Subject: Pluggable optical module for our GPON line cards

We run passive fibre networks and need an SFP transceiver for the operator's end: one fibre per port, 1490 nm out at 2.488 Gb/s and 1310 nm bursts back at 1.244 Gb/s, over 20 km. Launch power is +3 to +7 dBm, received power -30 to -12 dBm. We expect to take 200,000 a year.

It goes into standard SFP cages (SFF-8432): 14 x 8.95 mm inside, 16.25 mm pitch. The shell is 13.55 x 8.55 mm and 47.5 mm long behind the stop face, with grounding springs 0.7 mm proud on top and 0.4 mm at the sides. The cage's tongue catches a post 2.65 mm wide and 0.5 mm high, 2.5 mm behind the stop. The card edge is 9.2 x 1.0 mm with 20 contacts. The fibre comes on an SC/UPC plug (IEC 61754-4), whose spring presses with about 10 N.

Closed up, the module may stand 20 mm out of the cage and be 16 mm high there. Keep it under 30 g. It gets 3.3 V and may use 1.5 W; only the air around the cage cools it, with the case at 0 to 70 °C.

Technicians swap modules live, without tools and without touching the neighbours. Release should take under 10 N from one finger, and only once the fibre is unplugged. Drawing the module out can then take 20 N. Latched, it must hold against 90 N; the fibre plug must hold against 40 N.

We aim to pay 25 dollars. Optics and chips will take most of that, so housing, latch and their assembly should stay under 3 dollars.

Our contract maker does machining, presswork, wire forming, plastics and metal-powder moulding, light-metal and zinc casting, plating, laser welding, board assembly and clean-room fibre work, and buys standard parts from the usual suppliers.

The designer's answer:

**What the cage and the plug leave free**

The standards fix the shell, post, card edge and SC port. Free are the nose, the optics, the release and the way the shell closes. Four loads matter: 90 N on the latch post, 40 N pulling on the fibre plug, 10 N pushing on the receptacle, and 20 N on whatever the technician pulls.

The SC opening is 7.45 mm high. Inside an 8.55 mm shell that leaves 1.1 mm for roof, floor and release together. The port therefore goes into a nose ahead of the stop face, 16.3 mm long and 13.7 mm wide, with the release under it. Optics and board follow behind.

**Two directions on one fibre**

A fused fibre coupler would let us use two ordinary cans, but even bend-tolerant fibre at 7.5 mm radius makes a 15 mm loop, and the shell is 11.6 mm wide inside. We split the light in free space. A 5 mm square block carries the laser on its axis and the receiver on its side, with a 45 degree filter between them.

The receiver needs width. With the fibre axis in the middle, its leads would reach 5.95 mm from the centre plane, past the wall at about 5.65 mm. Moving the whole axis 1 mm sideways brings them to 4.95 mm.

**Holding optics that are aligned by light**

The stub is aligned live and welded wherever the power peaks, up to 0.2 mm off the block's axis. Fixing the block to the housing as well would strain those welds. Only the receptacle is held: its 6.2 mm flange sits in a slot and its 4.6 mm neck is clamped. The block touches nothing but a soft pad.

The receptacle is two turned stainless holders pressed together, 3.42 mm in 3.40 mm. The plug's push tries to part them. The loosest fit, 0.004 mm, still grips with about 50 MPa, or some 200 N of friction. A sliding collar sets the focus before welding.

A moulded clip with two hooks shares the flange's slot and catches the plug. At 40 N each hook carries 20 N, about 0.7 mm off the arm's middle. On a 4.0 x 0.7 mm section that gives 43 MPa of bending and 7 MPa of tension, where glass-filled PBT bears some 120 MPa cold. The hook's sharp corner and the strength at 70 °C have still to be worked out.

**Letting go with one finger**

A pull tab beside the plug would need some 10 mm of grip beyond the nose, 26 mm in all, over the 20 mm limit. A handle that folds over the nose fits. It also answers the fibre rule: with a plug in the port, the handle meets it after about 28 degrees.

The post could rock up into the shell, but then 90 N would pass through a pivot pin. We keep it fixed and push the cage's tongue off it instead. The handle is 0.8 mm spring wire with a crank of 1.4 mm throw in its lower bar. Swinging 90 degrees, from 30 degrees ahead of straight down to 60 behind, it moves a slider 1.4 x (sin 30 + sin 60) = 1.9 mm. Two 45 degree tines pass either side of the post and wedge the tongue down.

The return spring has a rate of 0.83 N/mm and is squeezed 1.7 mm shut and 3.6 mm open, so it pushes with 1.4 to 3.0 N. Two nubs on the nose make the handle click shut.

**Closing the shell in 0.15 mm**

The housing is a casting open below. A cast lid needs about 0.6 mm of floor, but the receiver's flexible tail hangs to 0.5 mm above the underside. A wrap of 0.15 mm spring steel clears it. The same sheet forms the four grounding springs, which saves separate contacts and serves the cost target.

Under the nose there is room for a second casting, the latch base. It closes the port's floor, guides the slider, carries the post and clamps the receptacle's neck. In front it hooks into the lugs that hold the handle; behind, two M1.6 screws hold it.

**Moving the heat**

The driver chip gives off 0.7 W. A 4 x 4 mm pad of 3 W/mK silicone, squeezed to 0.75 mm, has 0.75 / (3 x 16) x 1000 = 16 K/W, so the chip's top runs 11 K over the casting; the rise inside the chip comes on top. The optics' 0.2 W crosses a 6 x 4 mm pad with a rise of 2 K. The casting passes the heat through the cover to the cage.

**Tools that pay at 200,000 a year**

- Housing, latch base and slider are zinc, hot-chamber die cast and nickel plated. Milling them would break the 3 dollar target. Aluminium would be lighter, but the mass limit does not need it, and zinc fills the 0.6 mm wall beside the hooks more readily. Most pockets are drafted and open downwards; slides core the port and the side pockets.
- The cover comes from a progressive die and asks for one thickness and bends of at least 0.6 mm inner radius.
- The handle comes from a wire former, with one bend radius throughout; the return spring is coiled from stainless wire.
- The clip is injection moulded and the optics block metal injection moulded, because milling four seats in each block would be slow.
- Holders and collar are turned, since their fits are held to hundredths of a millimetre or finer.
- The nylon grip is cut from tube; pads and label are die-cut.

We buy the laser and receiver cans, filters, isolator, fibre stub, split sleeve, flexible tails, driver chip and screws. The board is four-layer FR-4.

**Order of assembly**

1. Press the stub into the rear holder, then add the sleeve and the front holder.
2. Glue filters and isolator into the block and weld on the laser. Align and weld the receptacle; align and glue the receiver.
3. Solder the tails to cans and board, and push the clip over the receptacle.
4. Lay the pads in the upturned housing, lower in optics and board, and fit the board screw.
5. Lay the handle, with its grip, into the lugs from behind.
6. Put slider and spring into the latch base. Lay it 0.8 mm behind its place, slide it forward and screw it down.
7. Slide the cover on from the rear, push its two tabs into the housing and add the label.

**Check against the brief**

- Cage fit: met. Shell 13.55 x 8.55 x 47.5 mm in a 14 x 8.95 mm cage, springs 0.7 and 0.4 mm proud, post face at 2.5 mm, card edge 9.2 x 1.0 mm. The 20 contacts, staggered for live swapping, aren't in the model yet.
- Size outside the cage, closed: met, 17.1 of 20 mm out and 14.1 of 16 mm high.
- Neighbours: met, 13.7 mm wide at 16.25 mm pitch.
- Mass: met, 25 of 30 g.
- Power: to be tested; the estimate is 1.3 of 1.5 W at 3.3 V. The parts drawn take 0.9 W; the others must still be chosen.
- Case at 0 to 70 °C, data rates, reach and optical powers: to be tested.
- Latch at 90 N: met by calculation. The post's root shears at 90 / 4.8 = 19 MPa, the 6.3 x 1.3 mm tail that carries it sees about 57 MPa, and the two screws 42 MPa. Cast zinc and plain steel screws bear about 200 MPa.
- Fibre plug at 40 N: to be tested. By calculation the hooks open about 0.3 of their 0.7 mm.
- Release under 10 N, without tools: to be tested. The nubs should need about 4 N, and the tongue should go down about 0.8 mm against the post's 0.5 mm.
- No release with the fibre in: to be tested in real cages. The plug stops the slider after 0.7 of its 1.9 mm.
- Pulling out at 20 N: to be tested. The offset between grip and legs alone puts about 610 MPa in the wire. Bending across the grip, where the wire's ends meet inside the nylon, must be added.
- Price: not costed; the 25 and the 3 dollars both need quotes. Casting, the one-piece cover with its springs, and moulding the block serve it.

Weak spots still open:

- The thin wire is made for pulling. More than about 13 N pressed down on the open handle bends it. Thicker wire must cure that.
- Spreading the clip's hooks strains their roots by up to 1.6%, so plug life needs cycling tests to a count from the buyer, and longer arms if they crack.
- A top grounding spring pressed fully flush reaches about 1,400 MPa and may take a set. It needs a longer finger or harder strip.
- Through much of its tolerance, the receptacle's press fit makes the outer ring yield a little, which calls for a stronger steel.
- The optics pad pushes on a block held only at its neck, so its softness matters to alignment. Calculate the tilt before choosing the pad.

design.py (build123d, millimetres) builds the pieces and their assembly, and ends with product, the parts list, where each made piece names the folder of its shop programs. Its other words: bodies: what moves as one, the first standing still; joins: how the copies of a body hold; joints: a tree, each at 0 in the pose drawn; holds_by: the pair that keeps a setting, or hand, or load; stops: copies that meet at the end of a range; followers: pushed along until they touch; springs: their two ends; order: each copy with the way it comes from, and how far; show: about six seconds of the product at work; stands: false if it is held, hung or bolted down; mounted: what a wall, door or bench holds; set: formed after fitting; flexes: a piece that bends as the hinge; part_of: the larger machine; in_place: wound, tied or threaded where it sits; yearly: how many are made in a year; spec: the ratings, loads, sizes and flows of such a product; turn: leaves its place by turning; tools: tool points with their payload; tolerances: datums, sizes and fits that matter, by piece.

FILE: design.py
"""GPON OLT SFP transceiver. x = 0 is the stop face, z = 0 the underside of the shell; the port looks toward -x."""
from math import cos, radians, sin, tan

from build123d import *


# Shell, latch post and card edge of an SFP module (SFF-8432)
WIDTH, HEIGHT, LENGTH = 13.55, 8.55, 47.5
POST_X, POST_L, POST_W, POST_H = 2.5, 2.6, 2.65, 0.5
CARD_Z, CARD_T, CARD_W, CARD_END = 2.25, 1.0, 9.2, LENGTH - 3.2
CARD_TOP = CARD_Z + CARD_T
CHANNEL_W, TINE_TIP = 6.3, POST_X - 1.7  # actuator cavity, and where the tines wait
OPEN_X, FLOOR_END = 35.6, LENGTH - 10.4  # the sides are cut away from the first; the floor runs on to the second

# SC receptacle (IEC 61754-4), set off the middle to make room for the receiver can
AXIS_Y, AXIS_Z = 1.0, 4.3
PORT_W, PORT_H, PORT_LEAD, KERB_H = 9.05, 7.45, 0.4, 0.7
KEY_W, KEY_L = 2.1, 5.5
FERRULE_D, HOLDER_D, HOLDER_TIP = 2.5, 4.6, -10.0
HOOK_TIP, HOOK_CATCH, HOOK_GAP, HOOK_W = -12.8, -11.5, 5.5, 4.0
END_PLAY = 0.05  # of clip and receptacle in their slot, taken up by the plug's spring
OPTICAL_PLANE = HOOK_CATCH + 7.0 - END_PLAY
FLOOR_Z, PORT_TOP = AXIS_Z - PORT_H / 2, AXIS_Z + PORT_H / 2

# Cover
SHEET, PLAY = 0.15, 0.05
BEND_R = 4 * SHEET  # the least that hard strip bears
SEAM, SEAM_LEAD, FLAP_TIP, FLAP_END, RAIL_X, RAIL_Y, LIP_H = 0.3, 0.4, 7.8, 12.0, 13.2, 5.1, 0.95
RELIEF_Y = RAIL_Y + BEND_R + SHEET + 0.1
SKIRT_END, SKIRT_Z, CHEEK_Z, CORNER_R, NOOK_R = 45.3, 1.0, 3.9, 0.9, 0.3
NOTCH_L, NOTCH_W = 5.5, CHANNEL_W + 0.3  # for the latch post
SLOT = 0.4  # round each finger and tab
FINGER_X, FINGER_Y, FINGER_W, FINGER_WINDOW = 7.9, 2.55, 1.8, 6.3
# Grounding springs: angle, inner radius and the straight after it; they stand 0.7 and 0.4 proud (SFF-8432)
FINGER_BENDS = [(14, 2.0, 1.65), (-9, 3.0, 1.75), (-27, 2.0, 0.6)]
LANCE_X, LANCE_Z, LANCE_W, LANCE_SLIT = 9.4, 3.65, 2.0, 0.02
LANCE_BENDS = [(6, 3.0, 3.55), (-22, 2.0, 0.6)]
TAB_X, TAB_Z, TAB_W, TAB_WINDOW, TAB_POCKET, TAB_DEPTH = 32.2, 5.05, 1.3, 2.3, 1.95, 0.65
TAB_BENDS = [(-20, BEND_R, 1.7)]
COVER_END = LENGTH - 0.1
LABEL_TIP, LABEL_END, LABEL_W, LABEL_T = 9.2, 47.1, 9.5, 0.1

# Body
DRAFT, SEAT_DRAFT = 2, 0.5
SLOPE = tan(radians(DRAFT))
FRONT, NOSE_W, NOSE_TOP, CHIN_Z, BELLY_Z, EDGE_R, BELLY_R = -16.3, 13.7, 8.8, -0.7, -2.5, 0.2, 0.4
BASE_X, RAMP_X, RAMP_END, STEP_Z = -13.7, -2.5, -1.3, 1.1
LUG_IN, LUG_OUT, LUG_R, STOP_Y = 2.85, 5.6, 1.1, 6.7
ARROW_X, ARROW_L, ARROW_HEAD, ARROW_W, ARROW_SHAFT, ARROW_DEPTH = -5.2, 5.6, 1.7, 3.6, 1.5, 0.15
TRAY_W, TRAY_TOP = WIDTH - 2 * (SHEET + PLAY), HEIGHT - SHEET - PLAY
ROOM_X, ROOM_END, ROOM_W, ROOM_R, RIB_GAP = -13.4, -5.0, 10.5, 0.4, 9.1  # where the hooks spread
BAY_X, BAY_W, BAY_Z, ROOF_Z, HOOD_Z, END_WALL = 2.75, 11.6, 7.5, 6.9, 6.0, 0.8
GROOVE_Y, GROOVE_W, GROOVE_DEPTH = 5.25, 0.8, 0.8
LEDGE_Y, LEDGE_L, LEDGE_W, PEG_D, BOSS_D, RIB_W = 4.7, 3.8, 1.6, 1.3, 3.4, 2.6
LEDGE_X = TAB_X + TAB_WINDOW / 2
STEP_W, TIP_ROOM_L, FINGER_SINK, LANCE_SINK = 12.1, 1.2, 0.6, 0.25
LEAD, LEAD_L = 0.25, 0.9  # lead-ins for the cover

# Screws M1.6 x 4
SCREW_D, SCREW_L, HEAD_D, HEAD_H, CLEAR_D = 1.6, 4.0, 2.4, 0.5, 1.8
TAP_DRILL, TAP_DEPTH, DRILL_DEPTH = 1.25, 3.7, 4.3
EAR_X, EAR_Y, EAR_Z, EAR_T, BOARD_SCREW_X = 1.35, 4.95, 1.7, 0.85, 26.0
TAPPED = [(EAR_X, EAR_Y, EAR_Z), (EAR_X, -EAR_Y, EAR_Z), (BOARD_SCREW_X, 0, CARD_TOP)]

# Bail, about its pivot
PIVOT_X, PIVOT_Z, SWING = -14.45, -1.4, 90
WIRE_D, WIRE_R, LEG_Y, KNEE_Z = 0.8, 0.9, 6.45, 10.6
GRIP_X, GRIP_Z, GRIP_D, GRIP_L = 0.8, 11.4, 2.0, 11.0
GRIP_BORE, EYE_D, LEG_X, STOP_X = WIRE_D + 0.2, WIRE_D + 2 * PLAY, FRONT - PIVOT_X - WIRE_D / 2, PIVOT_X + WIRE_D / 2 + 0.02
JOINT_Y, JOINT_GAP = -3.4, 0.2  # where the wire's ends meet inside the grip
NUB_X, NUB_Y, NUB_L, NUB_R = -0.3, 4.5, 2.4, 0.6  # detent under the grip, which springs the bail to pass it
CRANK_R, CRANK_LEAN, CRANK_W, CRANK_SLOPE = 1.4, 30, 1.8, 50
STROKE = CRANK_R * (sin(radians(CRANK_LEAN)) + sin(radians(SWING - CRANK_LEAN)))

# Slider, its tunnel and its spring
RUN, GUIDE_PLAY, GUIDE_W = 0.1, 0.15, 5.8
HOOK_IN = 0.8  # the latch base slides this far forward into the lugs' grooves
TUNNEL_X, TUNNEL_END, TUNNEL_Z, TUNNEL_H, CAVITY_X, TAIL_END, TAIL_Z = -10.4, -3.8, -0.9, 1.7, -2.6, NOTCH_L - 0.2, 1.3
BEAK_X, BEAK_W, BEAK_Z, BEAK_TOP = PIVOT_X - CRANK_R * sin(radians(CRANK_LEAN)) + WIRE_D / 2, 1.0, -3.1, -1.8
TUNNEL_FLOOR, TUNNEL_ROOF = TUNNEL_Z - TUNNEL_H / 2, TUNNEL_Z + TUNNEL_H / 2
SLIDER_LOW, SLIDER_TOP, SLIDER_W = TUNNEL_FLOOR + GUIDE_PLAY, TUNNEL_ROOF - GUIDE_PLAY, GUIDE_W - 2 * GUIDE_PLAY
HEEL_X, HEEL_T = TUNNEL_X - STROKE - RUN, 0.8
HEAD_X = HEEL_X - HEEL_T
PRONG_X, TINE_X, TINE_TOP, TINE_T, TINE_GAP, TINE_LAND = -3.0, -1.8, TUNNEL_ROOF - PLAY, 1.25, 3.5, 0.1
SPRING_X, SPRING_L, SPRING_FREE, SPRING_D, SPRING_WIRE, SPRING_COILS = -11.3, 7.0, 8.7, 1.4, 0.22, 15
PIP_D, PIP_TIP_D, PIP_L = 1.0, 0.7, 0.8  # the spring's end coils grip these, which keeps the slider in before fitting
LIFT = -BEAK_Z

# Clip and optics, along the optical axis
CLIP_X, CLIP_W, CLIP_H, ARM_GAP, ARM_T, ARM_END_T, ARM_TIP_T, ARM_ROOT = -3.7, 10.0, 7.2, 6.9, 0.85, 0.7, 0.5, 0.3
GATE_W, GATE_SINK = 2.4, 0.4
FLANGE_X, FLANGE_END, FLANGE_D, NECK_END = -2.1, -1.3, 6.2, 0.8
NIP = 0.04  # by which the saddle squeezes the receptacle's neck; the block behind it touches only its pad
SEAT_W = HOLDER_D + 2 * AXIS_Z * SLOPE
MOUTH_D, MOUTH_L, BORE_D, PRESS, CHAMFER = 2.7, 0.8, 3.4, 0.01, 0.2
SPIGOT_D = BORE_D + 2 * PRESS
SLEEVE_D, SLEEVE_L, STUB_L = 3.2, 6.8, 8.4
SPIGOT_X, SHOULDER_END, SPIGOT_END = -2.0, 1.3, 3.0
COLLAR_X, COLLAR_D, COLLAR_BORE = 1.6, 4.4, 3.45
BLOCK_X, BLOCK_L, BLOCK_W = 3.4, 8.8, 5.0
BLOCK_END, BLOCK_MIDDLE, SPLIT_X = BLOCK_X + BLOCK_L, BLOCK_X + BLOCK_L / 2, BLOCK_X + 3.0
BEAM_D, BEAM_WIDE, WEB, SEAT_PLAY = 1.0, 1.4, 2.1, 0.1
ALIGN, GLUE = 0.2, 0.15  # room each way to align the stub; insulating glue line on which the receiver can is slid to follow it
ISOLATOR_D, ISOLATOR_L = 2.5, 1.2
FILTER_W, FILTER_T, SPLITTER_L, FILTER_SEAT_Y, FILTER_LAP = 1.4, 0.2, 1.9, 1.2, 0.3
WINDOW_X, WINDOW_L, WINDOW_H = SPLIT_X + 0.1, 2.2, FILTER_W + 0.3
BLOCKER_L, BLOCKER_H = WINDOW_L + 2 * FILTER_LAP, WINDOW_H + 2 * FILTER_LAP
LASER_D, LASER_T, LASER_CAP_D, LASER_CAP_L, LASER_PINS = 5.6, 1.2, 3.55, 2.0, 2.0  # TO-56
APD_D, APD_T, APD_CAP_D, APD_CAP_L, APD_PINS = 5.4, 0.3, 4.7, 2.4, 2.54  # TO-46
PIN_D, PIN_L, LENS_D, LENS_H = 0.45, 0.6, 1.5, 0.4
LASER_X, APD_Y = BLOCK_END + LASER_T, AXIS_Y - BLOCK_W / 2 - GLUE - APD_CAP_L - APD_T

# Board, flex tails and thermal pads
BOARD_X, BOARD_W, TONGUE_X, LAND_X, LAND_END = 15.0, 11.1, 36.0, 16.1, 17.2
FLEX_T, FLEX_W, FLEX_R, FLEX_RISE, FLEX_LEG, APD_FLEX_Y = 0.1, 4.0, 1.0, 45, 2.8, -3.4
CHIP_X, CHIP_W, CHIP_H, PEDESTAL_W = 20.8, 4.0, 0.85, 5.8
PAD_T, BLOCK_PAD_L, BLOCK_PAD_W, PAD_R, SQUEEZE, SEAT_DEPTH = 1.0, 6.0, 4.0, 0.5, 0.25, 0.3
CHIP_TOP, BLOCK_TOP = CARD_TOP + CHIP_H, AXIS_Z + BLOCK_W / 2
CHIP_SEAT, BLOCK_SEAT = CHIP_TOP + PAD_T * (1 - SQUEEZE), BLOCK_TOP + PAD_T * (1 - SQUEEZE)

SIDES = (1, -1)
BOTTOM = (Align.CENTER, Align.CENTER, Align.MIN)


def prism(plane, points, depth, both=False, mode=Mode.ADD):
    """An outline on a plane, extruded along the plane's normal."""
    with BuildSketch(plane) as outline:
        Polygon(*points, align=None)
    return extrude(outline.sketch, depth, dir=plane.z_dir, both=both, mode=mode)


def pad(x0, x1, y, width, z0, z1, r=0, taper=0, end_r=0, mode=Mode.ADD):
    """A rectangle from x0 to x1 about y, drafted from z0 to z1, with corners of radius r and an end rounded by end_r."""
    plane = Plane(((x0 + x1) / 2, y, z0), (1, 0, 0), (0, 0, z1 - z0))
    with BuildPart(mode=Mode.PRIVATE) as feature:
        with BuildSketch(plane):
            Rectangle(x1 - x0, width)
        extrude(amount=abs(z1 - z0), taper=taper)
        if r:
            fillet(feature.edges().group_by(Axis.Z)[1], r)
        if end_r:
            fillet(feature.edges().group_by(Axis(plane.origin, plane.z_dir))[-1], end_r)
    add(feature.part, mode=mode)


def pocket(x0, x1, y, width, top, r=0.7, end_r=0.3):
    """A drafted hollow, cored from below."""
    pad(x0, x1, y, width, 0, top, r, DRAFT, end_r, Mode.SUBTRACT)


def mirrored(half):
    """A whole outline from its half on +y."""
    return half + [(x, -y) for x, y in reversed(half) if y]


def turned(profile):
    """A round piece along x from its (x, diameter) outline."""
    with BuildPart() as piece:
        with BuildSketch():
            Polygon(*[(x, d / 2) for x, d in profile], align=None)
        revolve(axis=Axis.X)
    return piece.part


def leaf(plane, bends, width, thickness=SHEET):
    """A bent strip that starts at the plane's origin along its x; positive angles turn to its y."""
    with BuildSketch(plane) as section:
        with BuildLine():
            at, way = Vector(), Vector(1, 0)
            for angle, radius, straight in bends:
                arc = JernArc(at, way, radius + thickness / 2, angle)
                at, way = arc @ 1, arc % 1
                if straight:
                    at = Line(at, at + way * straight) @ 1
        trace(line_width=thickness)
    extrude(section.sketch, width / 2, both=True)


def unrolled(bends):
    """The flat length of a leaf."""
    return sum(radians(abs(angle)) * (radius + SHEET / 2) + straight for angle, radius, straight in bends)


def pins(count, circle):
    """Where a can's leads stand, about the can's axis."""
    return PolarLocations(circle / 2, count, 90 + 180 / count)


def pip(x, way):
    """A cone that holds one end of the return spring."""
    with Locations((x, 0, TUNNEL_Z)):
        Cone(PIP_D / 2, PIP_TIP_D / 2, PIP_L, rotation=(0, 90 * way, 0), align=BOTTOM)


def make_body(tapped=True):
    with BuildPart() as body:
        # Nose
        prism(Plane.XZ, [(FRONT, CHIN_Z), (BASE_X - PLAY, CHIN_Z), (BASE_X - PLAY, 0), (RAMP_X, 0), (RAMP_END, STEP_Z),
                         (0, STEP_Z), (0, NOSE_TOP), (FRONT, NOSE_TOP)], NOSE_W / 2, both=True)
        top, sides = body.faces().sort_by(Axis.Z)[-1], body.faces().filter_by(Axis.Y)
        fillet(top.edges().sort_by(Axis.X)[:1] + sides.edges(), EDGE_R)
        # Two nubs that the grip clicks over
        with BuildSketch(Plane.XY.offset(NOSE_TOP)):
            with Locations([(PIVOT_X + NUB_X, side * NUB_Y) for side in SIDES]):
                SlotOverall(NUB_L, 2 * NUB_R, 90)
            split(bisect_by=Plane.YZ.offset(PIVOT_X + NUB_X))
        revolve(axis=Axis((PIVOT_X + NUB_X, 0, NOSE_TOP), (0, -1, 0)), revolution_arc=180)
        # Lugs, grooved from behind for the bail and for the latch base's tongues
        pad(BASE_X - 1, ROOM_X, 0, 2 * LUG_OUT, CHIN_Z, 0)
        with BuildSketch(Plane.XZ.offset(LUG_IN), Plane.XZ.offset(-LUG_OUT)) as lug:
            Polygon((FRONT, BELLY_Z), (ROOM_X, BELLY_Z), (ROOM_X, CHIN_Z), (FRONT, CHIN_Z), align=None)
            fillet(lug.vertices().group_by(Axis.X)[0].sort_by(Axis.Y)[0], LUG_R)
            with Locations((ROOM_X, PIVOT_Z)):
                SlotCenterToCenter(2 * (ROOM_X - PIVOT_X), EYE_D, mode=Mode.SUBTRACT)
        extrude(amount=LUG_OUT - LUG_IN)
        # Tray, with a hood over the host's connector
        with BuildSketch(Plane.YZ):
            with Locations((0, HEIGHT / 2)):
                RectangleRounded(TRAY_W, 2 * TRAY_TOP - HEIGHT, BEND_R)
        extrude(amount=LENGTH)
        chamfer(body.faces().sort_by(Axis.X)[-1].edges(), LEAD)
        prism(Plane.XZ, [(OPEN_X - 2 * LEAD_L, 0), (LENGTH, 0), (LENGTH, HOOD_Z), (OPEN_X, HOOD_Z), (OPEN_X - HOOD_Z * SLOPE, LEAD_L)],
              WIDTH, True, Mode.SUBTRACT)
        for side in SIDES:
            prism(Plane.XY, [(OPEN_X - LEAD_L, side * TRAY_W / 2), (OPEN_X, side * (TRAY_W / 2 - LEAD)), (OPEN_X, side * TRAY_W / 2)],
                  HOOD_Z, mode=Mode.SUBTRACT)
        pad(0, BAY_X + HOOK_IN + 2 * RUN, 0, WIDTH, 0, EAR_Z, mode=Mode.SUBTRACT)
        pad(RAMP_END, 0, 0, STEP_W, 0, EAR_Z, mode=Mode.SUBTRACT)
        pocket(BAY_X, LENGTH - END_WALL, 0, BAY_W, ROOF_Z)
        pocket(BAY_X, RAIL_X - 0.5, 0, BAY_W - 0.8, BAY_Z, end_r=0)
        pocket(BLOCK_X, LASER_X + 1, AXIS_Y, LASER_D + 1.2, BAY_Z, end_r=0)
        for side in SIDES:
            pad(RAIL_X - 0.1, LENGTH + 1, side * GROOVE_Y, GROOVE_W, TRAY_TOP - GROOVE_DEPTH, HEIGHT, mode=Mode.SUBTRACT)
        # Hollows into which the tips of the cover's fingers sink
        finger_tip, lance_tip = FINGER_X - FINGER_WINDOW, LANCE_X - unrolled(LANCE_BENDS) - 2 * RUN
        for side in SIDES:
            prism(Plane((finger_tip, side * FINGER_Y, TRAY_TOP), (1, 0, 0), (0, -1, 0)),
                  [(0, 0), (SLOT, -FINGER_SINK), (2 * SLOT, -FINGER_SINK), (SLOT + TIP_ROOM_L, 0)], (FINGER_W + SLOT) / 2, True, Mode.SUBTRACT)
            pad(lance_tip, lance_tip + TIP_ROOM_L, side * TRAY_W / 2, 2 * LANCE_SINK, LANCE_Z - (LANCE_W + SLOT) / 2, LANCE_Z + (LANCE_W + SLOT) / 2,
                mode=Mode.SUBTRACT)
        # Screw boss, and ledges with pegs for the board and pockets for the cover's tabs
        with Locations((BOARD_SCREW_X, 0, CARD_TOP)):
            Cone(BOSS_D / 2, BOSS_D / 2 + (ROOF_Z - CARD_TOP) * SLOPE, ROOF_Z - CARD_TOP, align=BOTTOM)
        for side in SIDES:
            pad(LEDGE_X - LEDGE_L / 2, LEDGE_X + LEDGE_L / 2, side * (LEDGE_Y + LEDGE_W / 2), LEDGE_W, ROOF_Z, CARD_TOP, 0.4, DRAFT)
            with Locations((LEDGE_X, side * BOARD_W / 2, CARD_Z)):
                Cone(PEG_D / 2 - 0.05, PEG_D / 2, CARD_T, align=BOTTOM)
            pad(TAB_X, TAB_X + TAB_POCKET, side * TRAY_W / 2, 2 * TAB_DEPTH, TAB_Z - TAB_W / 2 - RUN, TAB_Z + TAB_W / 2 + RUN, mode=Mode.SUBTRACT)
        # Pedestal over the driver chip, ribbed to the boss, and seats for the two thermal pads
        pad(CHIP_X - PEDESTAL_W / 2, CHIP_X + PEDESTAL_W / 2, 0, PEDESTAL_W, ROOF_Z, CHIP_SEAT - SEAT_DEPTH, 1.2, DRAFT)
        pad(CHIP_X, BOARD_SCREW_X, 0, RIB_W, ROOF_Z, CHIP_SEAT, taper=DRAFT)
        roof = body.faces().filter_by(Axis.Z).filter_by_position(Axis.Z, ROOF_Z - PLAY, ROOF_Z + PLAY).sort_by(SortBy.AREA)[-1]
        fillet(roof.inner_wires()[0].edges(), NOOK_R)
        pad(BLOCK_MIDDLE - BLOCK_PAD_L / 2 - 0.8, BLOCK_MIDDLE + BLOCK_PAD_L / 2 + 0.8, AXIS_Y, BLOCK_PAD_W + 1.6,
            BAY_Z, BLOCK_SEAT - SEAT_DEPTH, 1.0, DRAFT)
        for x, y, z, length, width in (CHIP_X, 0, CHIP_SEAT, CHIP_W, CHIP_W), (BLOCK_MIDDLE, AXIS_Y, BLOCK_SEAT, BLOCK_PAD_L, BLOCK_PAD_W):
            pad(x - length / 2 - 0.2, x + length / 2 + 0.2, y, width + 0.4, z - SEAT_DEPTH, z, PAD_R, 10, mode=Mode.SUBTRACT)
        # Room for the hooks, slot for the clip and the receptacle's flange, seat for its neck
        slot_play = END_PLAY / 2 + AXIS_Z * tan(radians(SEAT_DRAFT))
        pad(ROOM_X, ROOM_END, AXIS_Y, ROOM_W, CHIN_Z, AXIS_Z + HOOK_W / 2 + 2 * RUN, ROOM_R, 2 * SEAT_DRAFT, mode=Mode.SUBTRACT)
        pad(ROOM_END - 1, FLANGE_X, AXIS_Y, RIB_GAP, 0, PORT_TOP, taper=SEAT_DRAFT, mode=Mode.SUBTRACT)
        pad(CLIP_X - slot_play, FLANGE_END + slot_play, AXIS_Y, CLIP_W + 2 * GUIDE_PLAY, 0, PORT_TOP, EDGE_R, SEAT_DRAFT, mode=Mode.SUBTRACT)
        with BuildSketch(Plane.YZ.offset(FLANGE_X)):
            with Locations((AXIS_Y, AXIS_Z)):
                Circle(HOLDER_D / 2)
                Trapezoid(SEAT_W, AXIS_Z, 90 - DRAFT, align=(Align.CENTER, Align.MAX))
        extrude(amount=BLOCK_X - FLANGE_X, mode=Mode.SUBTRACT)
        # SC port with its lead-in and key slot; above the hooks its walls guide the plug all the way
        with BuildSketch(Plane.YZ.offset(FRONT)):
            with Locations((AXIS_Y, AXIS_Z)):
                Rectangle(PORT_W + 2 * PORT_LEAD, PORT_H + 2 * PORT_LEAD)
        extrude(amount=PORT_LEAD, taper=45, mode=Mode.SUBTRACT)
        pad(FRONT, ROOM_END, AXIS_Y, PORT_W, FLOOR_Z, PORT_TOP, mode=Mode.SUBTRACT)
        pad(FRONT - 1, FRONT + KEY_L, AXIS_Y, KEY_W, AXIS_Z, NOSE_TOP, 0.4, mode=Mode.SUBTRACT)
        # Sunk double arrow, shallow so that the roof under it fills
        tip, barb = ARROW_L / 2, ARROW_L / 2 - ARROW_HEAD
        prism(Plane((ARROW_X, AXIS_Y, NOSE_TOP - ARROW_DEPTH)), mirrored([
            (-tip, 0), (-barb, ARROW_W / 2), (-barb, ARROW_SHAFT / 2), (barb, ARROW_SHAFT / 2), (barb, ARROW_W / 2), (tip, 0)]),
            ARROW_DEPTH, mode=Mode.SUBTRACT)
        if tapped:
            with Locations(TAPPED):
                Cylinder(SCREW_D / 2, TAP_DEPTH, align=BOTTOM, mode=Mode.SUBTRACT)
                Cylinder(TAP_DRILL / 2, DRILL_DEPTH, align=BOTTOM, mode=Mode.SUBTRACT)
    return body.part

def make_latch_base():
    with BuildPart() as base:
        prism(Plane.XZ, [(BASE_X, BELLY_Z), (0, BELLY_Z), (0, STEP_Z), (RAMP_END, STEP_Z), (RAMP_X, 0), (BASE_X, 0)], NOSE_W / 2, both=True)
        fillet(base.edges().filter_by(Axis.Y).group_by(Axis.Z)[0].sort_by(Axis.X)[-1], BELLY_R)
        fillet(base.faces().filter_by(Axis.Y).edges(), EDGE_R)
        # Cheeks that stop the open bail; between them, tongues that shut it in and hook the front into the lugs
        pad(STOP_X, BASE_X + EDGE_R, 0, 2 * STOP_Y, BELLY_Z, CHIN_Z - PLAY)
        pad(FRONT, ROOM_X + RUN, 0, 2 * (LUG_OUT + RUN), BELLY_Z, 0, mode=Mode.SUBTRACT)
        pad(PIVOT_X + EYE_D / 2, ROOM_X + RUN, 0, 2 * (LUG_OUT + RUN), PIVOT_Z - WIRE_D / 2, PIVOT_Z + WIRE_D / 2)
        # Floor of the port, with kerbs that guide the plug below the hooks
        pad(ROOM_X + RUN, ROOM_END - HOOK_IN - RUN, AXIS_Y, ROOM_W - 2 * RUN, 0, FLOOR_Z + KERB_H, ROOM_R)
        pad(ROOM_X, ROOM_END, AXIS_Y, PORT_W, FLOOR_Z, PORT_TOP, mode=Mode.SUBTRACT)
        pad(ROOM_END - 2, RAMP_END, AXIS_Y, RIB_GAP - 2 * RUN, 0, FLOOR_Z)
        # Saddle that clamps the receptacle's neck in the body's seat; its foot is cut back for the cover's floor
        pad(FLANGE_END + PLAY, NECK_END, AXIS_Y, SEAT_W - 2 * PLAY, 0, AXIS_Z - 1.2, 0.3, DRAFT)
        pad(0, TAIL_END, 0, WIDTH, 0, EAR_Z - EAR_T, mode=Mode.SUBTRACT)
        with Locations((0, AXIS_Y, AXIS_Z + NIP)):
            Cylinder(HOLDER_D / 2, 4, rotation=(0, 90, 0), mode=Mode.SUBTRACT)
        # Tail with the screw ears and the SFP latch post
        pad(0, TAIL_END, 0, CHANNEL_W, 0, TAIL_Z)
        pad(RAMP_END + RUN, RUN, 0, STEP_W - 2 * RUN, EAR_Z - EAR_T, EAR_Z)
        pad(RUN, BAY_X, 0, TRAY_W - 2 * RUN, EAR_Z - EAR_T, EAR_Z)
        with Locations([(x, y, EAR_Z) for x, y, _ in TAPPED[:2]]):
            Hole(CLEAR_D / 2, EAR_T)
        prism(Plane.XY, mirrored([(POST_X, POST_W / 2), (POST_X + 0.6, POST_W / 2), (POST_X + POST_L, 0.3)]), -POST_H)
        prism(Plane.XZ, [(POST_X + 0.9, -POST_H), (POST_X + POST_L, -POST_H), (POST_X + POST_L, 0)], POST_W, True, Mode.SUBTRACT)
        # Slider's channel, a tunnel in its middle, with a seat for the spring
        pad(FRONT, ROOM_X + RUN, 0, CHANNEL_W, BELLY_Z, 0, mode=Mode.SUBTRACT)
        pad(FRONT, TUNNEL_X, 0, GUIDE_W, BELLY_Z, TUNNEL_ROOF, mode=Mode.SUBTRACT)
        with BuildSketch(Plane.YZ.offset(TUNNEL_X)):
            with Locations((0, TUNNEL_Z)):
                Rectangle(GUIDE_W, TUNNEL_H)
        extrude(amount=TUNNEL_END - TUNNEL_X, taper=0.5, mode=Mode.SUBTRACT)
        pad(TUNNEL_END, 0, 0, GUIDE_W, BELLY_Z, TUNNEL_ROOF, mode=Mode.SUBTRACT)
        pad(RAMP_END, 0, 0, CHANNEL_W, BELLY_Z, TUNNEL_ROOF, mode=Mode.SUBTRACT)
        pad(SPRING_X + SPRING_L, CAVITY_X, 0, SPRING_D, TUNNEL_FLOOR, TUNNEL_ROOF)
        pip(SPRING_X + SPRING_L, -1)
    return base.part


def make_slider():
    slot, tine_low = SPRING_D / 2 + GUIDE_PLAY, TINE_TOP - TINE_T
    with BuildPart() as slider:
        # Fork, with a slot for the spring; its tines run close under the roof
        prism(Plane.XY.offset(SLIDER_LOW), mirrored([
            (HEAD_X, SLIDER_W / 2), (TINE_TIP, SLIDER_W / 2), (TINE_TIP, TINE_GAP / 2), (TINE_X, TINE_GAP / 2),
            (PRONG_X, slot), (SPRING_X, slot)]), TINE_TOP - SLIDER_LOW)
        prism(Plane.XZ, [(HEAD_X, SLIDER_TOP), (PRONG_X, SLIDER_TOP), (TINE_X, TINE_TOP), (HEAD_X, TINE_TOP)], SLIDER_W, True, Mode.SUBTRACT)
        pip(SPRING_X, 1)
        # 45 degree wedges that push the cage's tongue off the post
        prism(Plane.XZ, [(PRONG_X, SLIDER_LOW), (TINE_TIP, SLIDER_LOW), (TINE_TIP, TINE_TOP - TINE_LAND),
                         (TINE_TIP - TINE_T + TINE_LAND, tine_low), (TINE_X, tine_low)], SLIDER_W, True, Mode.SUBTRACT)
        # Beak that the crank pushes, sloped so that the crank cams it back at fitting; the heel ends any overtravel
        pad(HEAD_X, HEEL_X, 0, SLIDER_W, SLIDER_LOW, BELLY_Z)
        prism(Plane.XZ, [(BEAK_X, BEAK_Z), (HEAD_X, BEAK_Z), (HEEL_X, BELLY_Z), (HEAD_X, CHIN_Z), (BEAK_X, BEAK_TOP)], BEAK_W / 2, both=True)
    return slider.part


def make_cover(set_tabs=True):
    outer_r, wall_y, top_z = BEND_R + SHEET, WIDTH / 2 - SHEET / 2, HEIGHT - SHEET / 2
    with BuildPart() as cover:
        with BuildSketch(Plane.YZ):
            with Locations((0, HEIGHT / 2)):
                RectangleRounded(WIDTH, HEIGHT, outer_r)
                RectangleRounded(WIDTH - 2 * SHEET, HEIGHT - 2 * SHEET, BEND_R, mode=Mode.SUBTRACT)
        extrude(amount=COVER_END)
        # Top: two flaps that meet, then two rails with lips
        prism(Plane.XY.offset(HOOD_Z), mirrored([
            (0, SEAM / 2 + SEAM_LEAD), (SEAM_LEAD, SEAM / 2), (FLAP_TIP, SEAM / 2), (FLAP_END, RELIEF_Y), (RAIL_X, RELIEF_Y),
            (RAIL_X, RAIL_Y + outer_r), (LENGTH, RAIL_Y + outer_r)]), HEIGHT, mode=Mode.SUBTRACT)
        for side in SIDES:
            root = Plane(((RAIL_X + COVER_END) / 2, side * (RAIL_Y + outer_r), top_z), (0, -side, 0), (-side, 0, 0))
            leaf(root, [(-90, BEND_R, LIP_H - outer_r)], COVER_END - RAIL_X)
        # Notch for the latch base's tail, opening for the host's connector
        pad(-1, NOTCH_L, 0, NOTCH_W, -1, 1, NOOK_R, mode=Mode.SUBTRACT)
        with BuildSketch(Plane.XZ) as rear:
            Polygon((OPEN_X, -1), (LENGTH + 1, -1), (LENGTH + 1, CHEEK_Z + 2), (COVER_END, CHEEK_Z + 2), (COVER_END, CHEEK_Z),
                    (SKIRT_END, CHEEK_Z), (SKIRT_END, SKIRT_Z), (OPEN_X, SKIRT_Z), align=None)
            for x, z, r in (COVER_END, CHEEK_Z, CORNER_R), (SKIRT_END, SKIRT_Z, CORNER_R), (SKIRT_END, CHEEK_Z, NOOK_R), (OPEN_X, SKIRT_Z, NOOK_R):
                fillet(rear.vertices().sort_by_distance((x, z))[0], r)
        extrude(amount=WIDTH, both=True, mode=Mode.SUBTRACT)
        pad(OPEN_X - 1, FLOOR_END, 0, CARD_W, 0, SHEET, NOOK_R)
        for side in SIDES:
            # Grounding finger on top
            pad(FINGER_X - FINGER_WINDOW, FINGER_X, side * FINGER_Y, FINGER_W + 2 * SLOT, HOOD_Z, NOSE_TOP, NOOK_R, mode=Mode.SUBTRACT)
            leaf(Plane((FINGER_X, side * FINGER_Y, top_z), (-1, 0, 0), (0, 1, 0)), FINGER_BENDS, FINGER_W)
            # Grounding finger lanced from the side
            pad(LANCE_X - unrolled(LANCE_BENDS), LANCE_X, side * wall_y, 1, LANCE_Z - LANCE_W / 2, LANCE_Z + LANCE_W / 2, mode=Mode.SUBTRACT)
            leaf(Plane((LANCE_X, side * wall_y, LANCE_Z), (-1, 0, 0), (0, 0, -side)), LANCE_BENDS, LANCE_W - 2 * LANCE_SLIT)
            # Lock tab, pushed into the body's pocket after fitting
            with BuildSketch(Plane.XZ.offset(-side * wall_y)):
                with Locations((TAB_X + TAB_WINDOW / 2, TAB_Z)):
                    RectangleRounded(TAB_WINDOW, TAB_W + 2 * SLOT, NOOK_R)
            extrude(amount=SHEET, both=True, mode=Mode.SUBTRACT)
            if set_tabs:
                leaf(Plane((TAB_X, side * wall_y, TAB_Z), (1, 0, 0), (0, 0, side)), TAB_BENDS, TAB_W)
            else:
                pad(TAB_X, TAB_X + unrolled(TAB_BENDS), side * wall_y, SHEET, TAB_Z - TAB_W / 2, TAB_Z + TAB_W / 2)
    return cover.part


LABEL = mirrored([(LABEL_TIP, 0), (RAIL_X, LABEL_W / 2), (LABEL_END, LABEL_W / 2)])


def make_label():
    with BuildPart() as label:
        prism(Plane.XY, LABEL, LABEL_T)
    return label.part


def bail_corners():
    """The wire's corners, from one end inside the grip round to the other."""
    crank_x, crank_z = -CRANK_R * sin(radians(CRANK_LEAN)), -CRANK_R * cos(radians(CRANK_LEAN))
    half = [(GRIP_X, LEG_Y, GRIP_Z), (LEG_X, LEG_Y, KNEE_Z), (LEG_X, LEG_Y, 0), (0, LEG_Y, 0),
            (0, CRANK_W / 2 + CRANK_R / tan(radians(CRANK_SLOPE)), 0), (crank_x, CRANK_W / 2, crank_z)]
    return [(GRIP_X, JOINT_Y + JOINT_GAP / 2, GRIP_Z), *half, *[(x, -y, z) for x, y, z in reversed(half)], (GRIP_X, JOINT_Y - JOINT_GAP / 2, GRIP_Z)]


def make_bail():
    with BuildPart() as bail:
        with BuildLine() as path:
            FilletPolyline(bail_corners(), radius=WIRE_R)
        with BuildSketch(Plane(bail_corners()[0], z_dir=(0, 1, 0))):
            Circle(WIRE_D / 2)
        sweep(path=path.wire())
    return bail.part


def make_grip():
    return tube(-GRIP_L / 2, GRIP_L, GRIP_D, GRIP_BORE)


def make_spring():
    """The coil's envelope at its fitted length."""
    with BuildPart() as spring:
        Cylinder(SPRING_D / 2, SPRING_L, align=BOTTOM)
        Hole(SPRING_D / 2 - SPRING_WIRE)
    return spring.part


def make_sc_clip():
    inner, outer, root = ARM_GAP / 2, ARM_GAP / 2 + ARM_T, CLIP_X + RUN
    with BuildPart() as clip:
        with BuildSketch():
            with Locations((CLIP_X, 0)):
                Rectangle(FLANGE_X - CLIP_X, CLIP_W, align=(Align.MIN, Align.CENTER))
        extrude(amount=CLIP_H / 2, both=True, taper=SEAT_DRAFT)
        with BuildSketch() as arms:
            Polygon((root, inner - 2 * ARM_ROOT), (root, outer), (HOOK_CATCH, inner + ARM_END_T), (HOOK_TIP, inner + ARM_TIP_T), (HOOK_TIP, inner),
                    (HOOK_CATCH - 0.3, HOOK_GAP / 2), (HOOK_CATCH, HOOK_GAP / 2), (HOOK_CATCH, inner), (root - ARM_ROOT, inner), align=None)
            fillet(arms.vertices().sort_by_distance((root - ARM_ROOT, inner))[0], ARM_ROOT)
            mirror(about=Plane.XZ)
        extrude(amount=HOOK_W / 2, both=True)
        with Locations((FLANGE_X, 0, 0)):
            Cylinder(HOLDER_D / 2 + PLAY, CLIP_W, rotation=(0, 90, 0), mode=Mode.SUBTRACT)
        # Recess that keeps the gate's vestige off the body's roof
        pad(CLIP_X - 1, FLANGE_X + 1, 0, GATE_W, CLIP_H / 2, CLIP_H / 2 - GATE_SINK, taper=30, end_r=EDGE_R, mode=Mode.SUBTRACT)
    return clip.part


def make_front_holder():
    return turned([(HOLDER_TIP, MOUTH_D + 4 * CHAMFER), (HOLDER_TIP, HOLDER_D - 2 * CHAMFER), (HOLDER_TIP + CHAMFER, HOLDER_D),
                   (FLANGE_X, HOLDER_D), (FLANGE_X, FLANGE_D), (FLANGE_END, FLANGE_D), (FLANGE_END, HOLDER_D), (NECK_END, HOLDER_D),
                   (NECK_END, BORE_D), (HOLDER_TIP + MOUTH_L, BORE_D), (HOLDER_TIP + MOUTH_L, MOUTH_D), (HOLDER_TIP + 2 * CHAMFER, MOUTH_D)])


def make_rear_holder():
    d, bore = SPIGOT_D, FERRULE_D - PRESS
    return turned([(SPIGOT_X, bore), (SPIGOT_X, d - CHAMFER), (SPIGOT_X + CHAMFER, d), (NECK_END, d), (NECK_END, COLLAR_D),
                   (SHOULDER_END, COLLAR_D), (SHOULDER_END, d), (SPIGOT_END, d), (SPIGOT_END, bore)])


def tube(x, length, outer, inner=0):
    return turned([(x, inner), (x + length, inner), (x + length, outer), (x, outer)])


def make_focus_collar():
    return tube(COLLAR_X, BLOCK_X - COLLAR_X, COLLAR_D, COLLAR_BORE)


def make_beam_bore():
    """The block's hollow along the axis: room for the stub, light passage, seats of isolator and laser can."""
    isolator_x, stub_room = SPLIT_X + WEB, FERRULE_D + 2 * ALIGN
    return turned([(BLOCK_X, 0), (BLOCK_X, stub_room), (SPLIT_X - WEB, stub_room), (SPLIT_X - WEB, BEAM_D),
                   (SPLIT_X + BEAM_D, BEAM_D), (isolator_x, BEAM_WIDE),
                   (isolator_x, ISOLATOR_D + SEAT_PLAY), (isolator_x + ISOLATOR_L, ISOLATOR_D + SEAT_PLAY),
                   (isolator_x + ISOLATOR_L, LASER_CAP_D + SEAT_PLAY), (BLOCK_END, LASER_CAP_D + SEAT_PLAY), (BLOCK_END, 0)])


def make_receiver_seat():
    """The block's hollow from the side: the blocking filter's seat, and behind the window that it shuts, the 45 degree filter's."""
    behind, near, far = FILTER_T / sin(radians(45)), WINDOW_X - SPLIT_X - WINDOW_L / 2, WINDOW_X - SPLIT_X + WINDOW_L / 2
    with BuildPart() as seat:
        with BuildSketch(Plane.XZ.offset(FILTER_SEAT_Y)):
            with Locations((WINDOW_X, 0)):
                RectangleRounded(BLOCKER_L + 2 * SEAT_PLAY, BLOCKER_H + 2 * SEAT_PLAY, EDGE_R)
        extrude(amount=BLOCK_W / 2 - FILTER_SEAT_Y)
        prism(Plane((SPLIT_X, 0, 0)), [(near, -FILTER_SEAT_Y), (far, -FILTER_SEAT_Y), (far, behind - far), (behind - 0.9, 0.9), (near, 0.9)],
              WINDOW_H / 2, both=True)
    return seat.part


def make_optics_block():
    hollows = [make_beam_bore(), make_receiver_seat()]
    with BuildPart() as block:
        with BuildSketch(Plane.YZ.offset(BLOCK_X)):
            RectangleRounded(BLOCK_W, BLOCK_W, 0.4)
        extrude(amount=BLOCK_L)
        add(hollows, mode=Mode.SUBTRACT)
    return block.part


def make_can(header_d, header_t, cap_d, cap_l, leads, circle):
    """A TO can: its lens looks along -z, and the back of its header is z = 0."""
    with BuildPart() as can:
        with BuildSketch():
            Circle(header_d / 2)
        extrude(amount=-header_t)
        with BuildSketch(Plane.XY.offset(-header_t)):
            Circle(cap_d / 2)
        extrude(amount=-cap_l)
        with Locations((0, 0, LENS_D / 2 - LENS_H - header_t - cap_l)):
            Sphere(LENS_D / 2)
        with pins(leads, circle):
            Cylinder(PIN_D / 2, PIN_L, align=BOTTOM)
    return can.part


def flex_head(outline, leads, circle):
    """The end of a flex tail that lies on a can's header (x = 0), with holes for the leads."""
    with BuildSketch(Plane.YZ) as head:
        Polygon(*outline, align=None)
        with pins(leads, circle):
            Circle(PIN_D / 2 + 0.02, mode=Mode.SUBTRACT)
    extrude(head.sketch, FLEX_T, dir=(1, 0, 0))


# A flex's middle plane: its bend radius, its level under the board, and what two bends of FLEX_RISE gain along and up
FLEX_MID_R, FLEX_Z = FLEX_R + FLEX_T / 2, CARD_Z - FLEX_T / 2 - AXIS_Z
JOG_L, JOG_H = 2 * FLEX_MID_R * sin(radians(FLEX_RISE)), 2 * FLEX_MID_R * (1 - cos(radians(FLEX_RISE)))


def make_laser_flex():
    """It hangs in a slack loop, and comes up under the board."""
    root, tail = FLEX_Z - JOG_H + FLEX_MID_R, LAND_END - LASER_X - FLEX_T / 2 - FLEX_MID_R - JOG_L
    with BuildPart() as flex:
        flex_head([(-FLEX_W / 2, root), (FLEX_W / 2, root), (FLEX_W / 2, FLEX_W / 2), (-FLEX_W / 2, FLEX_W / 2)], 4, LASER_PINS)
        leaf(Plane((FLEX_T / 2, 0, root), (0, 0, -1), (0, -1, 0)), [(90 + FLEX_RISE, FLEX_R, 0), (-FLEX_RISE, FLEX_R, tail)], FLEX_W, FLEX_T)
    return flex.part


def make_receiver_flex():
    """It curls in under the can, runs back over the cover's floor, and climbs to the board."""
    half, root, middle = FLEX_W / 2, -APD_D / 2, APD_Y - APD_FLEX_Y
    low = root - FLEX_MID_R
    climb = (FLEX_Z - low - JOG_H) / sin(radians(FLEX_RISE))
    foot = LAND_X - SPLIT_X - JOG_L - climb * cos(radians(FLEX_RISE))
    with BuildPart() as flex:
        flex_head([(0, root), (FLEX_LEG, root), (FLEX_LEG, 0), (half, half), (-half, half), (-half, -1.5)], 5, APD_PINS)
        leaf(Plane((FLEX_T / 2, FLEX_LEG / 2, root), (0, 0, -1), (0, 1, 0)), [(90, FLEX_R, 0)], FLEX_LEG, FLEX_T)
        prism(Plane.XY.offset(low), [(-FLEX_R, 0), (-FLEX_R, FLEX_LEG), (middle + half, FLEX_LEG + half), (middle + half, foot),
                                     (middle - half, foot), (middle - half, 1), (middle - half + 1, 0)], FLEX_T / 2, both=True)
        leaf(Plane((middle, foot, low), (0, 1, 0), (1, 0, 0)),
             [(FLEX_RISE, FLEX_R, climb), (-FLEX_RISE, FLEX_R, LAND_END - LAND_X)], FLEX_W, FLEX_T)
    return flex.part


BOARD = mirrored([(BOARD_X, BOARD_W / 2), (TONGUE_X - 1, BOARD_W / 2), (TONGUE_X, CARD_W / 2), (CARD_END - 0.3, CARD_W / 2), (CARD_END, CARD_W / 2 - 0.3)])
NOTCH_D = PEG_D + 0.1

def make_board():
    with BuildPart() as board:
        prism(Plane.XY, BOARD, CARD_T)
        with Locations((BOARD_SCREW_X, 0, 0)):
            Hole(CLEAR_D / 2)
        with Locations([(LEDGE_X, side * BOARD_W / 2, 0) for side in SIDES]):
            Hole(NOTCH_D / 2)
    return board.part


def slab(length, width, thickness, r=0):
    with BuildPart() as piece:
        pad(-length / 2, length / 2, 0, width, 0, thickness, r)
    return piece.part


def make_chip_pad():
    return slab(CHIP_W, CHIP_W, PAD_T, PAD_R)


def make_optics_pad():
    return slab(BLOCK_PAD_L, BLOCK_PAD_W, PAD_T, PAD_R)


def make_screw():
    with BuildPart() as screw:
        Cylinder(HEAD_D / 2, HEAD_H, align=BOTTOM)
        fillet(screw.edges().sort_by(Axis.Z)[-1], 0.2)
        with Locations((0, 0, -SCREW_L)):
            Cylinder(SCREW_D / 2, SCREW_L, align=BOTTOM)
        with Locations((0, 0, HEAD_H)):
            for turn in 0, 90:
                Box(1.4, 0.35, 0.8, rotation=(0, 0, turn), mode=Mode.SUBTRACT)
    return screw.part


if __name__ == "__main__":
    shell = Pos(0, 0, LIFT)
    axis = shell * Pos(0, AXIS_Y, AXIS_Z)
    pivot = shell * Pos(PIVOT_X, 0, PIVOT_Z)
    laser = axis * Pos(LASER_X, 0, 0)
    receiver = shell * Pos(SPLIT_X, APD_Y, AXIS_Z) * Rot(0, 0, -90)
    along_x = Plane.YZ.location
    screw = make_screw()
    screw_seats = [(x, y, z - grip) for (x, y, z), grip in zip(TAPPED, (EAR_T, EAR_T, CARD_T))]
    assembly = Compound(children=[
        shell * make_body(),  # Body-1
        shell * make_latch_base(),  # Latch base-1
        shell * make_cover(),  # Cover-1
        shell * Pos(0, 0, TRAY_TOP) * make_label(),  # Label-1
        pivot * make_bail(),  # Bail-1
        pivot * Pos(GRIP_X, 0, GRIP_Z) * Rot(0, 0, 90) * make_grip(),  # Grip-1
        shell * make_slider(),  # Slider-1
        shell * Pos(SPRING_X, 0, TUNNEL_Z) * along_x * make_spring(),  # Return spring-1
        axis * make_sc_clip(),  # SC clip-1
        axis * make_front_holder(),  # Front holder-1
        axis * make_rear_holder(),  # Rear holder-1
        axis * make_focus_collar(),  # Focus collar-1
        axis * make_optics_block(),  # Optics block-1
        axis * tube(SPIGOT_X - RUN - SLEEVE_L, SLEEVE_L, SLEEVE_D, FERRULE_D),  # Split sleeve-1
        axis * tube(OPTICAL_PLANE, STUB_L, FERRULE_D),  # Fibre stub-1
        axis * tube(SPLIT_X + WEB, ISOLATOR_L, ISOLATOR_D),  # Isolator-1
        axis * Pos(WINDOW_X, SPLIT_X - WINDOW_X, 0) * Rot(0, 0, 45) * along_x * slab(SPLITTER_L, FILTER_W, FILTER_T),  # Wavelength filter-1
        axis * Pos(WINDOW_X, -FILTER_SEAT_Y, 0) * Rot(90, 0, 0) * slab(BLOCKER_L, BLOCKER_H, FILTER_T),  # Blocking filter-1
        laser * along_x * make_can(LASER_D, LASER_T, LASER_CAP_D, LASER_CAP_L, 4, LASER_PINS),  # Laser can-1
        receiver * along_x * make_can(APD_D, APD_T, APD_CAP_D, APD_CAP_L, 5, APD_PINS),  # Receiver can-1
        laser * make_laser_flex(),  # Laser flex-1
        receiver * make_receiver_flex(),  # Receiver flex-1
        shell * Pos(0, 0, CARD_Z) * make_board(),  # Board-1
        shell * Pos(CHIP_X, 0, CARD_TOP) * slab(CHIP_W, CHIP_W, CHIP_H),  # Driver chip-1
        shell * Pos(CHIP_X, 0, CHIP_TOP) * make_chip_pad(),  # Chip pad-1
        axis * Pos(BLOCK_MIDDLE, 0, BLOCK_W / 2) * make_optics_pad(),  # Optics pad-1
        *[shell * Pos(seat) * Rot(180, 0, 0) * screw for seat in screw_seats],  # Screw
    ])

NICKEL, STEEL = "nickel", "stainless steel"
PIVOT = [PIVOT_X, 0, PIVOT_Z + LIFT]
FORE, AFT, UP, DOWN, NEAR = [-1, 0, 0], [1, 0, 0], [0, 0, 1], [0, 0, -1], [0, -1, 0]


def put(copy, way, travel):
    return {"put": [copy], "from": way, "travel": travel}


product = {
    "name": "GPON OLT SFP transceiver",
    "yearly": 200000,
    "pieces": {
        "Body": {"folder": "body", "material": "zinc", "finish": NICKEL},
        "Latch base": {"folder": "latch_base", "material": "zinc", "finish": NICKEL},
        "Slider": {"folder": "slider", "material": "zinc", "finish": NICKEL},
        "Cover": {"folder": "cover", "material": "stainless spring steel 301", "finish": STEEL, "set": True},
        "Label": {"folder": "label", "material": "PET", "finish": "white plastic"},
        "Bail": {"folder": "bail", "material": "stainless spring steel 301", "finish": STEEL},
        "Grip": {"folder": "grip", "material": "PA6", "finish": "#1565d8 plastic"},
        "Return spring": {"folder": "return_spring", "material": "stainless spring steel 301", "finish": STEEL},
        "SC clip": {"folder": "sc_clip", "material": "PBT-GF30 V0", "finish": "black plastic"},
        "Front holder": {"folder": "front_holder", "material": "stainless steel 304", "finish": STEEL},
        "Rear holder": {"folder": "rear_holder", "material": "stainless steel 304", "finish": STEEL},
        "Focus collar": {"folder": "focus_collar", "material": "stainless steel 304", "finish": STEEL},
        "Optics block": {"folder": "optics_block", "material": "stainless steel 316", "finish": STEEL},
        "Board": {"folder": "board", "material": "FR4", "finish": "green plastic"},
        # Both pads are ceramic-filled gap-pad silicone, 3 W/mK
        "Chip pad": {"folder": "chip_pad", "material": "silicone", "finish": "grey rubber"},
        "Optics pad": {"folder": "optics_pad", "material": "silicone", "finish": "grey rubber"},
        # Drawn without the sleeve's slit, the stub's fibre, dome and slant, and the isolator's garnet and magnet
        "Split sleeve": {"bought": "SC split sleeve, zirconia, 2.5 x 3.2 x 6.8", "material": "ceramic", "finish": "white plastic", "grams": 0.12},
        "Fibre stub": {"bought": "single-mode fibre stub, zirconia ferrule 2.5 x 8.4, UPC", "material": "ceramic", "finish": "white plastic", "grams": 0.24},
        "Isolator": {"bought": "free-space optical isolator 1490 nm, 2.5 x 1.2", "material": "glass", "finish": "dark grey paint", "grams": 0.04},
        "Wavelength filter": {"bought": "45 degree WDM filter, passes 1490 nm, reflects 1310 nm", "material": "glass", "finish": "clear", "grams": 0.002},
        "Blocking filter": {"bought": "0 degree band-pass filter 1310 nm", "material": "glass", "finish": "clear", "grams": 0.002},
        # The laser's header is at chassis ground; none of its leads touches it, so the board's ground stays apart
        "Laser can": {"bought": "DFB laser 1490 nm 2.5 Gb/s with monitor photodiode, TO-56 with four insulated leads, 0.1 W", "material": "steel", "finish": "gold", "grams": 0.3},
        "Receiver can": {"bought": "APD with burst-mode preamplifier 1310 nm 1.25 Gb/s, TO-46, 3.3 V 0.1 W", "material": "steel", "finish": "gold", "grams": 0.25},
        # The flex tails are copper on polyimide, etched to these outlines by a flex-circuit maker and bent at fitting
        "Laser flex": {"bought": "polyimide flex circuit for TO-56, 4 ways", "material": "copper", "finish": "#c8781e plastic", "grams": 0.01},
        "Receiver flex": {"bought": "polyimide flex circuit for TO-46, 5 ways", "material": "copper", "finish": "#c8781e plastic", "grams": 0.02},
        "Driver chip": {"bought": "laser driver and burst-mode limiting amplifier chip, QFN-24 4 x 4, 3.3 V 0.7 W", "finish": "black plastic", "grams": 0.04},
        "Screw": {"bought": "precision pan head screw M1.6 x 4 (JCIS 10-70) with locking patch", "material": "steel", "finish": NICKEL, "grams": 0.07,
                  "threads": [{"male": True, "d": SCREW_D, "pitch": 0.35, "from": [0, 0, 0], "to": [0, 0, -SCREW_L]}]},
    },
    # The receptacle's two press fits carry the plug's spring and the optics; the collar slides closely enough to be laser welded
    "tolerances": {
        "Rear holder": {"features": [{"at": [0, (FERRULE_D - PRESS) / 2, 0], "size": "H5"}, {"at": [0, SPIGOT_D / 2, 0], "size": "h6"},
                                     {"at": [(COLLAR_X + SPIGOT_END) / 2, SPIGOT_D / 2, 0], "size": "h8"}]},
        "Front holder": {"features": [{"at": [0, BORE_D / 2, 0], "size": "H6"}]},
        "Focus collar": {"features": [{"at": [SPIGOT_END, COLLAR_BORE / 2, 0], "size": "H7"}]},
    },
    # The grip also rolls loose on the wire
    "bodies": {"module": ["Body-1"], "bail": ["Bail-1"], "grip": ["Grip-1"], "slider": ["Slider-1"]},
    "joins": [
        ["Fibre stub-1", "Rear holder-1", "press"], ["Rear holder-1", "Front holder-1", "press"],
        # Laser spot welds, made while the light is aligned
        ["Focus collar-1", "Rear holder-1", "weld"], ["Focus collar-1", "Optics block-1", "weld"], ["Laser can-1", "Optics block-1", "weld"],
        *[[glued, "Optics block-1", "glue"] for glued in ("Receiver can-1", "Isolator-1", "Wavelength filter-1", "Blocking filter-1")],
        ["Laser flex-1", "Laser can-1", "solder"], ["Receiver flex-1", "Receiver can-1", "solder"],
        *[[soldered, "Board-1", "solder"] for soldered in ("Laser flex-1", "Receiver flex-1", "Driver chip-1")],
        # The cover's two tabs are bent into pockets, not upset
        ["Cover-1", "Body-1", "stake"], ["Label-1", "Body-1", "glue"],
    ],
    "joints": [
        {"name": "bail", "type": "hinge", "on": "module", "moves": "bail", "at": PIVOT, "axis": NEAR, "range": [0, SWING], "holds_by": ["Grip-1", "Body-1"]},
        {"name": "knees", "type": "hinge", "on": "bail", "moves": "grip", "at": [PIVOT_X + LEG_X, 0, LIFT + PIVOT_Z + KNEE_Z], "axis": NEAR,
         "range": [0, 8], "flexes": "Bail-1"},
        {"name": "slider", "type": "slide", "on": "module", "moves": "slider", "at": [SPRING_X, 0, TUNNEL_Z + LIFT], "axis": AFT, "range": [0, STROKE]},
    ],
    "followers": [{"joint": "slider", "between": ["Slider-1", "Bail-1"], "toward": -1}, {"joint": "knees", "between": ["Grip-1", "Body-1"], "toward": -1}],
    "stops": [{"joint": "bail", "at": 0, "between": ["Bail-1", "Body-1"]}, {"joint": "bail", "at": SWING, "between": ["Bail-1", "Latch base-1"]}],
    "springs": [{"copy": "Return spring-1", "from": ["slider", [SPRING_X, 0, TUNNEL_Z + LIFT]], "to": ["module", [SPRING_X + SPRING_L, 0, TUNNEL_Z + LIFT]]}],
    "order": [
        # The stub is pressed in by its rear end, to a stop in the jig, so that nothing touches its polished face
        {"group": "receptacle", "steps": [
            {"put": ["Rear holder-1"]}, put("Fibre stub-1", AFT, 10), put("Split sleeve-1", FORE, 6), put("Front holder-1", FORE, 10)]},
        {"group": "card", "steps": [{"put": ["Board-1"]}, put("Driver chip-1", UP, 5)]},
        {"group": "engine", "steps": [
            {"put": ["Optics block-1"]}, put("Wavelength filter-1", NEAR, 6), put("Blocking filter-1", NEAR, 5), put("Isolator-1", AFT, 6),
            put("Laser can-1", AFT, 5), put("Focus collar-1", FORE, 5), put("@receptacle", FORE, 6), put("Receiver can-1", NEAR, 4),
            put("Laser flex-1", AFT, 4), put("Receiver flex-1", NEAR, 6), put("@card", UP, 8),
            put("SC clip-1", FORE, 10)]},
        # The bail is sprung aside, the grip slid on its long end, and its short end sprung into the grip
        {"group": "handle", "steps": [{"put": ["Grip-1"]}, {"put": ["Bail-1"], "in_place": "opened"}]},
        {"group": "fork", "steps": [{"put": ["Slider-1"]}, put("Return spring-1", AFT, 14)]},
        {"group": "latch", "steps": [{"put": ["Latch base-1"]}, put("@fork", FORE, 18)]},
        {"put": ["Body-1"]},
        {"put": ["Chip pad-1", "Optics pad-1"], "from": DOWN, "travel": 10},
        put("@engine", DOWN, 14),
        put("Screw-3", DOWN, 10),
        {"put": ["@handle"], "turn": {"at": PIVOT, "axis": NEAR, "angle": SWING}, "path": [[1.6, 0, 0], [0, 0, -8]]},
        {"put": ["@latch"], "path": [[HOOK_IN, 0, 0], [0, 0, -10]]},
        {"put": ["Screw-1", "Screw-2"], "from": DOWN, "travel": 10},
        put("Cover-1", AFT, 50),
        put("Label-1", UP, 5),
    ],
    "show": [{"move": {"bail": SWING}, "seconds": 2}, {"move": {"bail": 0}, "seconds": 1}, {"move": {"bail": SWING}, "seconds": 2}, {"move": {"bail": 0}, "seconds": 1}],
    "stands": False,
    "mounted": ["Cover-1"],
    "part_of": "optical line terminal",
    "spec": {
        "mates": [["Body-1", "SFP module"]],
        "swap": {"pull": FORE, "grip": "Grip-1", "release": "bail", "tools": False},
        "volts": 3.3, "watts": 1.3, "grams": 25,
        "work": [{"drive": "bail", "by": "finger", "out": "slider", "travel": 1.9, "newtons": 5}],
        "loads": [{"on": "Latch base-1", "newtons": 90, "way": AFT, "at": [POST_X, 0, LIFT - POST_H / 2]},
                  *[{"on": "SC clip-1", "newtons": 20, "way": FORE, "at": [HOOK_CATCH, AXIS_Y + side * HOOK_GAP / 2, LIFT + AXIS_Z]} for side in SIDES]],
    },
}
